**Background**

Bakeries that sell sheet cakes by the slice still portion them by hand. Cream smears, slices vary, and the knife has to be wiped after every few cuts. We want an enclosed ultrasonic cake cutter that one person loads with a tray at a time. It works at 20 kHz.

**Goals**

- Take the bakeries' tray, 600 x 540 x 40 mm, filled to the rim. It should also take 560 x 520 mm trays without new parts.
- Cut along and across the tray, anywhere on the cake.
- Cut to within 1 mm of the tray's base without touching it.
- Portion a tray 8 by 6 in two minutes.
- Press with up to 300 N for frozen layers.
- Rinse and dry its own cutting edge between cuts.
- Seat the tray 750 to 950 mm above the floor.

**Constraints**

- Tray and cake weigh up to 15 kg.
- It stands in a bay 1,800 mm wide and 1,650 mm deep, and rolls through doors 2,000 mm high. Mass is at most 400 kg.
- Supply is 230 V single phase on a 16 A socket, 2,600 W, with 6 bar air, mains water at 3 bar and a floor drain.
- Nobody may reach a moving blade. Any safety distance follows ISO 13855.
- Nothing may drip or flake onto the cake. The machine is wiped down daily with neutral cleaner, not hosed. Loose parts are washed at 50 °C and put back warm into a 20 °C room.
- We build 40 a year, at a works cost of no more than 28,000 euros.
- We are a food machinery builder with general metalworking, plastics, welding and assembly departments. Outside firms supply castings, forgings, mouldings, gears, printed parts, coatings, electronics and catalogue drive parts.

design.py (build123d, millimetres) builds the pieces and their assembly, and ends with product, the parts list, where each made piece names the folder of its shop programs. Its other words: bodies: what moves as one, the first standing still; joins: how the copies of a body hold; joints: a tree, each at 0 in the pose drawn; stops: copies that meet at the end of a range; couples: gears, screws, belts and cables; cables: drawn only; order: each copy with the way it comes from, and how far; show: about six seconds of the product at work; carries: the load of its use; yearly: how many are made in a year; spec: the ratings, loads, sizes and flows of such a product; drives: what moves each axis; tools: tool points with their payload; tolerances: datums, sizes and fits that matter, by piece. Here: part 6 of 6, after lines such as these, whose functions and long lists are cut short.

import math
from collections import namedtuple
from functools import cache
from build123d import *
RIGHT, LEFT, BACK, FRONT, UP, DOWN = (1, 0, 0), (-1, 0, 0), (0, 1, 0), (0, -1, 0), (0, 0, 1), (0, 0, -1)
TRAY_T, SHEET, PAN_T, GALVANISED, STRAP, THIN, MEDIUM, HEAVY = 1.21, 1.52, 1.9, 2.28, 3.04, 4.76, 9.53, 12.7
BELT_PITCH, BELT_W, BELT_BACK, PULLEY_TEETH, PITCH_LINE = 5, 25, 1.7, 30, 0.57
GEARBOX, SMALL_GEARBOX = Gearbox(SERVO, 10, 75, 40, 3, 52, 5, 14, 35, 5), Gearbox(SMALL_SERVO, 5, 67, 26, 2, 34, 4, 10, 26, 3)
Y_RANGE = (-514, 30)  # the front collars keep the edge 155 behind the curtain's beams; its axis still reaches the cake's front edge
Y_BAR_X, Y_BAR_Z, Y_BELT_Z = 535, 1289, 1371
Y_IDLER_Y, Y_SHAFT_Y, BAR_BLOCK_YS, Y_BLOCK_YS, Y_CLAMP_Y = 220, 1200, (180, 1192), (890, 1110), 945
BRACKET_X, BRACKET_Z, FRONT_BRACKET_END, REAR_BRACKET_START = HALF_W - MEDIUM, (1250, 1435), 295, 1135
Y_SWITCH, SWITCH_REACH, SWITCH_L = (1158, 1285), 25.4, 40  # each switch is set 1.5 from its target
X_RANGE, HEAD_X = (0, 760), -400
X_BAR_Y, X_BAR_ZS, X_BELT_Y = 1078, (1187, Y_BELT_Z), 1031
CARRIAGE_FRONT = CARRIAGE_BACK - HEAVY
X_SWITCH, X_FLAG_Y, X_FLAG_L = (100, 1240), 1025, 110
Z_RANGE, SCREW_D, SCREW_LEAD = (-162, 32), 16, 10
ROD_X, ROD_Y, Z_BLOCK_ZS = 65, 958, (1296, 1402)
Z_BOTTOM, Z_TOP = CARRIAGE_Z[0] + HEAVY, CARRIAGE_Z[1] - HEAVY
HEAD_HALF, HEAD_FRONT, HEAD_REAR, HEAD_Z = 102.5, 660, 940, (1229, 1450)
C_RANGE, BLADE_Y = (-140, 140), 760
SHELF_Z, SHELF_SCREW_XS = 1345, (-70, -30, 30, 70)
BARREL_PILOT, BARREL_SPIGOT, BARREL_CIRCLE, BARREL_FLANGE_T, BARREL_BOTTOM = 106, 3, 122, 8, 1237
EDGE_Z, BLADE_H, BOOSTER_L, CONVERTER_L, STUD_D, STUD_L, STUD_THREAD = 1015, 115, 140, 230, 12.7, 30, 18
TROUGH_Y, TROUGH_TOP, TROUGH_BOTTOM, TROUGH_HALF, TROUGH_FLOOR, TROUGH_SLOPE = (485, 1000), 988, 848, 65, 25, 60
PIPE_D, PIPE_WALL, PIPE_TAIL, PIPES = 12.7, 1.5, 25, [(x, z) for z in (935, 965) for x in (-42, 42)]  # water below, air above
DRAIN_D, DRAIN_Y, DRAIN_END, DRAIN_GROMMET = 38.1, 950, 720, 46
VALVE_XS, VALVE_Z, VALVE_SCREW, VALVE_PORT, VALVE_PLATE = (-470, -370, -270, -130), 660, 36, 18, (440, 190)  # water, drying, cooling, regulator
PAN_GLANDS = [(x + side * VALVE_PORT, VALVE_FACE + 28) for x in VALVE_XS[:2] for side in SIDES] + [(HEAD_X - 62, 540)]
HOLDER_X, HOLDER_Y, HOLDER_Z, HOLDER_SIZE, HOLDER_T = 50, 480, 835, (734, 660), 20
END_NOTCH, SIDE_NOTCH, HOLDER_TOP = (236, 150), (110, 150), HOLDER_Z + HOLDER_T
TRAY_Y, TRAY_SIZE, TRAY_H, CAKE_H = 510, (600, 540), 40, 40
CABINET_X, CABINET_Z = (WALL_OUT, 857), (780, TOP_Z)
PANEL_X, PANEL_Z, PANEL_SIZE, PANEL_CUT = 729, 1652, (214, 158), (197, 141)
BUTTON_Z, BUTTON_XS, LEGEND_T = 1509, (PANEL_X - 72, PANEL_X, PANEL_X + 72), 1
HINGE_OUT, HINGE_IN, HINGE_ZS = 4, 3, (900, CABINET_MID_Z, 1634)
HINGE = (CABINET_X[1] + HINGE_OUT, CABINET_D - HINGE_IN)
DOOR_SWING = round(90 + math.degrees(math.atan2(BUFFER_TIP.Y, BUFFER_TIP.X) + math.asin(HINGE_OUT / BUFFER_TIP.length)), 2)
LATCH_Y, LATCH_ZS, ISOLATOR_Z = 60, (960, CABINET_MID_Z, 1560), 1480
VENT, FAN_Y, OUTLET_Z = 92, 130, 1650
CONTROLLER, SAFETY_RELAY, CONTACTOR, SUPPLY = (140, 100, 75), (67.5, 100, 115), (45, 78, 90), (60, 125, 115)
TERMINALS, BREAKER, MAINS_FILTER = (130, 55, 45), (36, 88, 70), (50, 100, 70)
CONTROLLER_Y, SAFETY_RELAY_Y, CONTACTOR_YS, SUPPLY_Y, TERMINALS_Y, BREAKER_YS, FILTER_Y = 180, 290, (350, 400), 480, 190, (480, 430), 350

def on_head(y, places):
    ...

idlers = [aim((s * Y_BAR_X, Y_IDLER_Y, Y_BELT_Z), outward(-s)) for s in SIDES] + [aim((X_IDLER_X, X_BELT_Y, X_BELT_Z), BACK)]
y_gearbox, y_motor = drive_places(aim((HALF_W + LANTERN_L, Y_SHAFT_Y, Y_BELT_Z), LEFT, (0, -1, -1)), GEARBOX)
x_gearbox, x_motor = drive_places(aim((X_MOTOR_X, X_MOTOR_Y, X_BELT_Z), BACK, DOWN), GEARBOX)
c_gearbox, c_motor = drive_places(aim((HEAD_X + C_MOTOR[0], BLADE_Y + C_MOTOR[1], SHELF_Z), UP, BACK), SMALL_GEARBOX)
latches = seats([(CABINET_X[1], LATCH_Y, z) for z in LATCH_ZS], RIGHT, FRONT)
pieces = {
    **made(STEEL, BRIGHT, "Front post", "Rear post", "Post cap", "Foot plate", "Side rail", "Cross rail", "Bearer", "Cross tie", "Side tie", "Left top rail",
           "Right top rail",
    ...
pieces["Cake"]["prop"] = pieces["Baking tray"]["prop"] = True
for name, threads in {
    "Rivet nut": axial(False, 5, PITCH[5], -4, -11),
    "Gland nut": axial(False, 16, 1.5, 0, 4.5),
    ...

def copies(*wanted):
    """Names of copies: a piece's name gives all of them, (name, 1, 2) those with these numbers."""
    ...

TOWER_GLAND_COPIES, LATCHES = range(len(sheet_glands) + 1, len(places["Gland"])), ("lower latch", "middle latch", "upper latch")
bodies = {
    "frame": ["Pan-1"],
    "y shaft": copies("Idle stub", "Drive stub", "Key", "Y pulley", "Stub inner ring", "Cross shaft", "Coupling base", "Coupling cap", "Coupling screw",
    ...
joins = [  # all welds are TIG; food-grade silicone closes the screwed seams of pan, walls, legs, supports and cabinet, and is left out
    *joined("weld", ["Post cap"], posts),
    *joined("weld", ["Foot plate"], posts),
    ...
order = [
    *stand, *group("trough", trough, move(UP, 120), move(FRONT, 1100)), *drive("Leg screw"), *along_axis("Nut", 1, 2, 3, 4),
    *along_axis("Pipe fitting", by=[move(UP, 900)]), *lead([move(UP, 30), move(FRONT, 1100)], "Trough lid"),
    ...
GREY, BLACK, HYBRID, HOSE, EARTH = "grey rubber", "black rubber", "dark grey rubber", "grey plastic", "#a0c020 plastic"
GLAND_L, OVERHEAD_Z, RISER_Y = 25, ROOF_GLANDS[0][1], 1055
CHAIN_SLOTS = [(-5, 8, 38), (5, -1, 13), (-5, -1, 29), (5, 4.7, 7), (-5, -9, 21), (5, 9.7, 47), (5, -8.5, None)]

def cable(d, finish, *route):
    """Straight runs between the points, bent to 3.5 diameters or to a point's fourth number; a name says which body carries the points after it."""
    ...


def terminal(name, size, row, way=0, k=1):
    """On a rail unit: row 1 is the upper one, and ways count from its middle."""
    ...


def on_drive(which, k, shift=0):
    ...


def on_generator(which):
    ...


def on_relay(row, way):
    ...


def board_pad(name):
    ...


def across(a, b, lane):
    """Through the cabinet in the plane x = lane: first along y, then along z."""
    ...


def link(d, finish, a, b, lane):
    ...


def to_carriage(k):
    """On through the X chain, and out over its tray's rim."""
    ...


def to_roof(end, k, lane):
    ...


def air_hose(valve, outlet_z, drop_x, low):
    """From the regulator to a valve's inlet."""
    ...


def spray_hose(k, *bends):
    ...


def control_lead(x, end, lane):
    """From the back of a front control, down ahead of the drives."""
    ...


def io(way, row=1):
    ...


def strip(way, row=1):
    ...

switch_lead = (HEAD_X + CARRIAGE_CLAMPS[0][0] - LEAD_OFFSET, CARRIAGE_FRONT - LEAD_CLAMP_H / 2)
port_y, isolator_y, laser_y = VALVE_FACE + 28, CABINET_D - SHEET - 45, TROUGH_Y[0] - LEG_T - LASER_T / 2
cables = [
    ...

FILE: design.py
    cable(4.5, BLACK, *to_roof(io(5), 5, 828), *to_carriage(5), (HEAD_X + CHAIN_SLOTS[5][2], RISER_Y, 1580), (*switch_lead, 1520),
          (*switch_lead, X_SWITCH[1] + 28), *on_head(HEAD_REAR + 6, [(X_SWITCH[0], X_SWITCH[1] + 28), X_SWITCH]),
          *on_head(CARRIAGE_FRONT + SWITCH_REACH - SWITCH_L, [X_SWITCH])),
    air_hose(1, VALVE_Z - 15, -195, 520),
    air_hose(2, VALVE_Z + 15, -215, 545),
    spray_hose(0, (*PAN_GLANDS[0], 880), (HEAD_X + PIPES[0][0], port_y - 35, PIPES[0][1])),
    spray_hose(1, (*PAN_GLANDS[1], 860), (HEAD_X + PIPES[1][0], port_y - 45, PIPES[1][1])),
    spray_hose(2, (*PAN_GLANDS[2], PIPES[2][1]), (HEAD_X + PIPES[2][0], port_y, PIPES[2][1])),
    spray_hose(3, (*PAN_GLANDS[3], 910), (HEAD_X + PIPES[3][0], port_y - 35, PIPES[3][1])),
    # Inside the cabinet
    cable(7, BLACK, (PANEL_X - 12, isolator_y, ISOLATOR_Z - 30), (PANEL_X - 12, isolator_y, 1100), (PANEL_X - 12, BREAKER_YS[0], 1100),
          (PANEL_X - 12, *terminal("Breaker", BREAKER, 1)[1:]), terminal("Breaker", BREAKER, 1)),
    link(5, BLACK, terminal("Breaker", BREAKER, 1, -1), terminal("Breaker", BREAKER, 1, 0, 2), 705),
    link(7, BLACK, terminal("Breaker", BREAKER, -1), terminal("Mains filter", MAINS_FILTER, -1, 0.5), 745),
    link(7, BLACK, terminal("Mains filter", MAINS_FILTER, 1, 0.5), terminal("Contactor", CONTACTOR, -1, 1.5), 715),
    link(7, BLACK, terminal("Contactor", CONTACTOR, 1, -0.5), terminal("Contactor", CONTACTOR, 1, 0.5, 2), 720),
    link(7, BLACK, terminal("Contactor", CONTACTOR, -1, -0.5, 2), on_drive("mains", 4), 825),
    *[link(5, BLACK, on_drive("mains", k + 1, -10), on_drive("mains", k, 10), 795) for k in (1, 2, 3)],
    link(6, BLACK, terminal("Contactor", CONTACTOR, -1, 0.5, 2), on_generator("mains"), 818),
    link(5, BLACK, terminal("Breaker", BREAKER, -1, 0, 2), terminal("Power supply", SUPPLY, -1), 755),
    link(6, GREY, terminal("Power supply", SUPPLY, 1), strip(5), 748),
    link(4, GREY, strip(0), io(0, -1), 705),
    link(4, GREY, strip(4), on_relay(-1, -2.5), 740),
    link(4, GREY, strip(-3), on_drive("logic", 1, -10), 835),
    *[link(4, GREY, on_drive("logic", k, 10), on_drive("logic", k + 1, -10), 803) for k in (1, 2, 3)],
    link(4, GREY, on_drive("logic", 4, 10), on_generator("logic"), 832),
    cable(4, GREY, strip(-5, -1), (PANEL_X, *strip(-5, -1)[1:]), (PANEL_X, FAN_Y, CABINET_Z[0] + 50)),
    cable(6, GREY, *across(io(-6), (790, 75, PANEL_Z - 50), 790)[:-1], (790, 39, PANEL_Z - 50)),
    link(5, GREY, on_relay(1, 0.5), on_drive("safety", 4), 810),
    *[link(5, GREY, on_drive("safety", k + 1, -10), on_drive("safety", k, 10), 803) for k in (1, 2, 3)],
    link(5, GREY, on_drive("safety", 4, 10), on_generator("safety"), 836),
    *[link(4, GREY, on_relay(1, k + 0.5), terminal("Contactor", CONTACTOR, 1, -1.5, k), 735 + 5 * k) for k in (1, 2)],
    link(3, GREY, on_relay(-1, 2.5), terminal("Contactor", CONTACTOR, -1, -1.5), 690),
    link(3, GREY, terminal("Contactor", CONTACTOR, -1, -0.5), terminal("Contactor", CONTACTOR, -1, -1.5, 2), 696),
    link(3, GREY, terminal("Contactor", CONTACTOR, -1, 1.5, 2), on_relay(-1, 1.5), 702),
    link(4, GREY, on_relay(-1, -1.5), io(2, -1), 696),
    link(4, GREY, on_relay(1, -0.5), board_pad("supply"), 750),
    link(4, GREY, io(1), board_pad("inputs"), 712),
    link(4, GREY, board_pad("water"), io(2), 728),
    link(4, GREY, board_pad("brake"), on_drive("output", 3, 11), 790),
    link(5, GREY, io(-5), on_drive("bus", 1, -10), 830),
    *[link(5, GREY, on_drive("bus", k, 10), on_drive("bus", k + 1, -10), 795) for k in (1, 2, 3)],
    link(5, GREY, on_drive("bus", 4, 10), on_generator("bus"), 814),
    control_lead(BUTTON_XS[0] - 6, io(-4), 1410),
    control_lead(BUTTON_XS[0] + 6, on_relay(1, -1.5), 1395),
    control_lead(BUTTON_XS[1], on_relay(1, -2.5), 1425),
    cable(4, GREY, (BUTTON_XS[1] + 8, SHEET + 55, BUTTON_Z + 10), (BUTTON_XS[1] + 8, 75, BUTTON_Z + 10), (BUTTON_XS[2], 75, BUTTON_Z + 10),
          (BUTTON_XS[2], SHEET + 55, BUTTON_Z + 10)),
]


# Axes


def spin(name, on, at, axis, **more):
    return {"name": name, "type": "hinge", "on": on, "moves": name, "at": list(at), "axis": list(axis), **more}


def belt_couple(follows, drive, wheels, belt, **more):
    return {"follows": follows, "drive": drive, "between": wheels, "belt": belt, **more}


def unit_couple(follows, drive, ratio, parts):
    return {"follows": follows, "drive": drive, "ratio": ratio, "between": parts, "unit": True}


DOWELLED = {"Carriage plate": ("Z top plate", "Z bottom plate", "X block"), "Slide plate": ("Z block", "Nut holder"),
            "Left end plate": ("Y block",), "Right end plate": ("Y block",)}
PER_MM = 360 / (PULLEY_TEETH * BELT_PITCH)
CUT_X, CUT_Y, CUT_Z = HOLDER_X - HEAD_X, TRAY_Y - BLADE_Y, round(HOLDER_TOP + TRAY_T + 0.5 - EDGE_Z, 1)
product = {
    "name": "Ultrasonic cake cutter",
    "yearly": 40,
    "pieces": pieces,
    "bodies": bodies,
    "joins": joins,
    "joints": [
        {"name": "y", "type": "slide", "on": "frame", "moves": "bridge", "at": [Y_BAR_X, sum(Y_BLOCK_YS) / 2, Y_BAR_Z], "axis": list(BACK),
         "range": list(Y_RANGE)},
        {"name": "x", "type": "slide", "on": "bridge", "moves": "carriage", "at": [HEAD_X, X_BAR_Y, X_BAR_ZS[1]], "axis": list(RIGHT), "range": list(X_RANGE)},
        {"name": "z", "type": "slide", "on": "carriage", "moves": "slide", "at": [HEAD_X + ROD_X, ROD_Y, SHELF_Z], "axis": list(UP), "range": list(Z_RANGE)},
        {"name": "c", "type": "hinge", "on": "slide", "moves": "spindle", "at": [HEAD_X, BLADE_Y, BARREL_BOTTOM], "axis": list(UP), "range": list(C_RANGE)},
        spin("y shaft", "frame", (BRACKET_X, Y_SHAFT_Y, Y_BELT_Z), RIGHT),
        spin("y rotor", "frame", y_motor.position, RIGHT),
        spin("left idler", "frame", idlers[0].position, RIGHT),
        spin("right idler", "frame", idlers[1].position, RIGHT),
        spin("x pulley", "bridge", x_gearbox.position, BACK),
        spin("x rotor", "bridge", x_motor.position, BACK),
        spin("x idler", "bridge", idlers[2].position, BACK),
        spin("z screw", "carriage", (HEAD_X, ROD_Y, Z_TOP), UP),
        spin("c pulley", "slide", c_gearbox.position, UP),
        spin("c rotor", "slide", c_motor.position, UP),
        spin("door", "frame", (*HINGE, HINGE_ZS[0]), UP, range=[0, DOOR_SWING], after=dict.fromkeys(LATCHES, 90), holds_by="hand"),
        *[spin(name, "door", at.position, RIGHT, range=[0, 90], holds_by=copies(("Latch spindle", k), ("Latch body", k)))
          for k, (name, at) in enumerate(zip(LATCHES, latches), 1)],
    ],
    # Y, X and Z have buffered collars, and C a lug and a pin. A cut ends 0.5 over the tray and 3.7 short of the lower collar: the controller
    # takes the bars' sag (1.3 at mid-span, 0.7 at the side) from a map of heights taught on the empty tray, and adds the gantry's give from the
    # Z current (0.4 at a usual 60 N, 2.1 at the limit of 300 N). C's zero is taught in the lid's slot whenever a blade is screwed on.
    # The head leans forward under its weight: before the map is taught, the levelling screws set the edge parallel to the tray at C = 0 and 90.
    "stops": [
        {"joint": "y", "at": Y_RANGE[0], "between": ["Y bush-1", "Y collar-3"]},
        {"joint": "y", "at": Y_RANGE[1], "between": ["Y bush-2", "Y collar-4"]},
        {"joint": "x", "at": X_RANGE[0], "between": ["X bush-3", "X collar-1"]},
        {"joint": "x", "at": X_RANGE[1], "between": ["X bush-4", "X collar-2"]},
        {"joint": "z", "at": Z_RANGE[0], "between": ["Rod bush-3", "Rod collar-3"]},
        {"joint": "z", "at": Z_RANGE[1], "between": ["Rod bush-4", "Rod collar-4"]},
        *[{"joint": "c", "at": end, "between": ["Stop ring-1", "Stop pin-1"]} for end in C_RANGE],
        {"joint": "door", "at": DOOR_SWING, "between": ["Door-1", "Door buffer-1"]},
        *[{"joint": name, "at": end, "between": copies(("Latch cam", k), ("Latch body", k))} for k, name in enumerate(LATCHES, 1) for end in (0, 90)],
    ],
    "couples": [  # the X belt is tensioned to 600 N, each Y belt to 700 N and the C belt to 60 N: no X or Y run goes slack at the drives' peaks
        belt_couple("y shaft", "y", ["Y pulley-2", "Belt clamp-2"], "Y belt-2", ratio=-PER_MM),
        belt_couple("left idler", "y shaft", ["Idler-1", "Y pulley-1"], "Y belt-1"),
        belt_couple("right idler", "y shaft", ["Idler-2", "Y pulley-2"], "Y belt-2"),
        unit_couple("y rotor", "y shaft", GEARBOX.ratio, ["Gearbox input-1", "Gearbox output-1"]),
        belt_couple("x pulley", "x", ["X pulley-1", "Belt clamp-3"], "X belt-1", ratio=PER_MM),
        belt_couple("x idler", "x pulley", ["Idler-3", "X pulley-1"], "X belt-1"),
        unit_couple("x rotor", "x pulley", GEARBOX.ratio, ["Gearbox input-2", "Gearbox output-2"]),
        unit_couple("z screw", "z", -360 / SCREW_LEAD, ["Ball screw-1", "Ball nut-1"]),
        belt_couple("c pulley", "c", ["C pulley-1", "Spindle pulley-1"], "C belt-1"),
        unit_couple("c rotor", "c pulley", SMALL_GEARBOX.ratio, ["C gearbox input-1", "C gearbox output-1"]),
    ],
    # Rated: 1.27 N m x 10 on a 47.7 mm pulley; 1.27 N m on a 10 mm lead; 0.32 N m x 5 x 5; each less its losses.
    # Peak: the drives' current limits, set to what gearboxes, belts and couplings bear. While it cuts, Z is limited to 300 N.
    # The controller drives the blade only while X and Y stand still, to stay within the supply.
    "drives": [
        {"joint": "y", "by": ["Servo case-1", "Servo rotor-1"], "rated": 480, "peak": 1000, "speed": 500},
        {"joint": "x", "by": ["Servo case-2", "Servo rotor-2"], "rated": 480, "peak": 600, "speed": 500},
        {"joint": "z", "by": ["Z servo case-1", "Z servo rotor-1"], "rated": 700, "peak": 2000, "speed": 400, "brake": True},
        {"joint": "c", "by": ["C servo case-1", "C servo rotor-1"], "rated": 7, "peak": 11, "speed": 180},
    ],
    "tools": [{"on": "Blade-1", "at": [HEAD_X, BLADE_Y, EDGE_Z], "payload_kg": 0}],  # the head carries only its own stack
    "cables": cables,
    "order": order,
    "show": [
        {"move": {"x": CUT_X - 100, "y": CUT_Y - 130, "z": -90}, "seconds": 1.2},
        {"move": {"z": CUT_Z}, "seconds": 0.5},
        {"move": {"z": -90}, "seconds": 0.3},
        {"move": {"x": CUT_X + 100}, "seconds": 0.5},
        {"move": {"z": CUT_Z}, "seconds": 0.5},
        {"move": {"z": -90}, "seconds": 0.3},
        {"move": {"c": 90, "y": CUT_Y + 90, "x": CUT_X + 160}, "seconds": 0.7},
        {"move": {"z": CUT_Z}, "seconds": 0.5},
        {"move": {"z": 0}, "seconds": 0.5},
        {"move": {"c": 0, "x": 0, "y": 0}, "seconds": 1.3},
        {"move": {"z": -105}, "seconds": 0.5},
        {"move": {"z": 0}, "seconds": 0.4},
    ],
    # Each of these pairs is screwed up dry and set true on its bars or rods; its dowel holes are then reamed through both, and it is numbered as a set.
    "tolerances": {"together": [[plate, piece] for plate, dowelled in DOWELLED.items() for piece in dowelled]},
    "carries": [{"on": ["Holder-1"], "newtons": 150}],
    "spec": {"grams": 357000, "volts": 230, "watts": 2600,
             "loads": [{"on": "Blade-1", "newtons": 300, "way": list(UP), "at": [HEAD_X, BLADE_Y, EDGE_Z]}],
             # From the jets to the drain, by gravity
             "flows": [{"of": "water", "bar": 0, "in": [HEAD_X, BLADE_Y, PIPES[0][1]], "out": [HEAD_X, DRAIN_Y, TROUGH_BOTTOM - 10]}]},
}
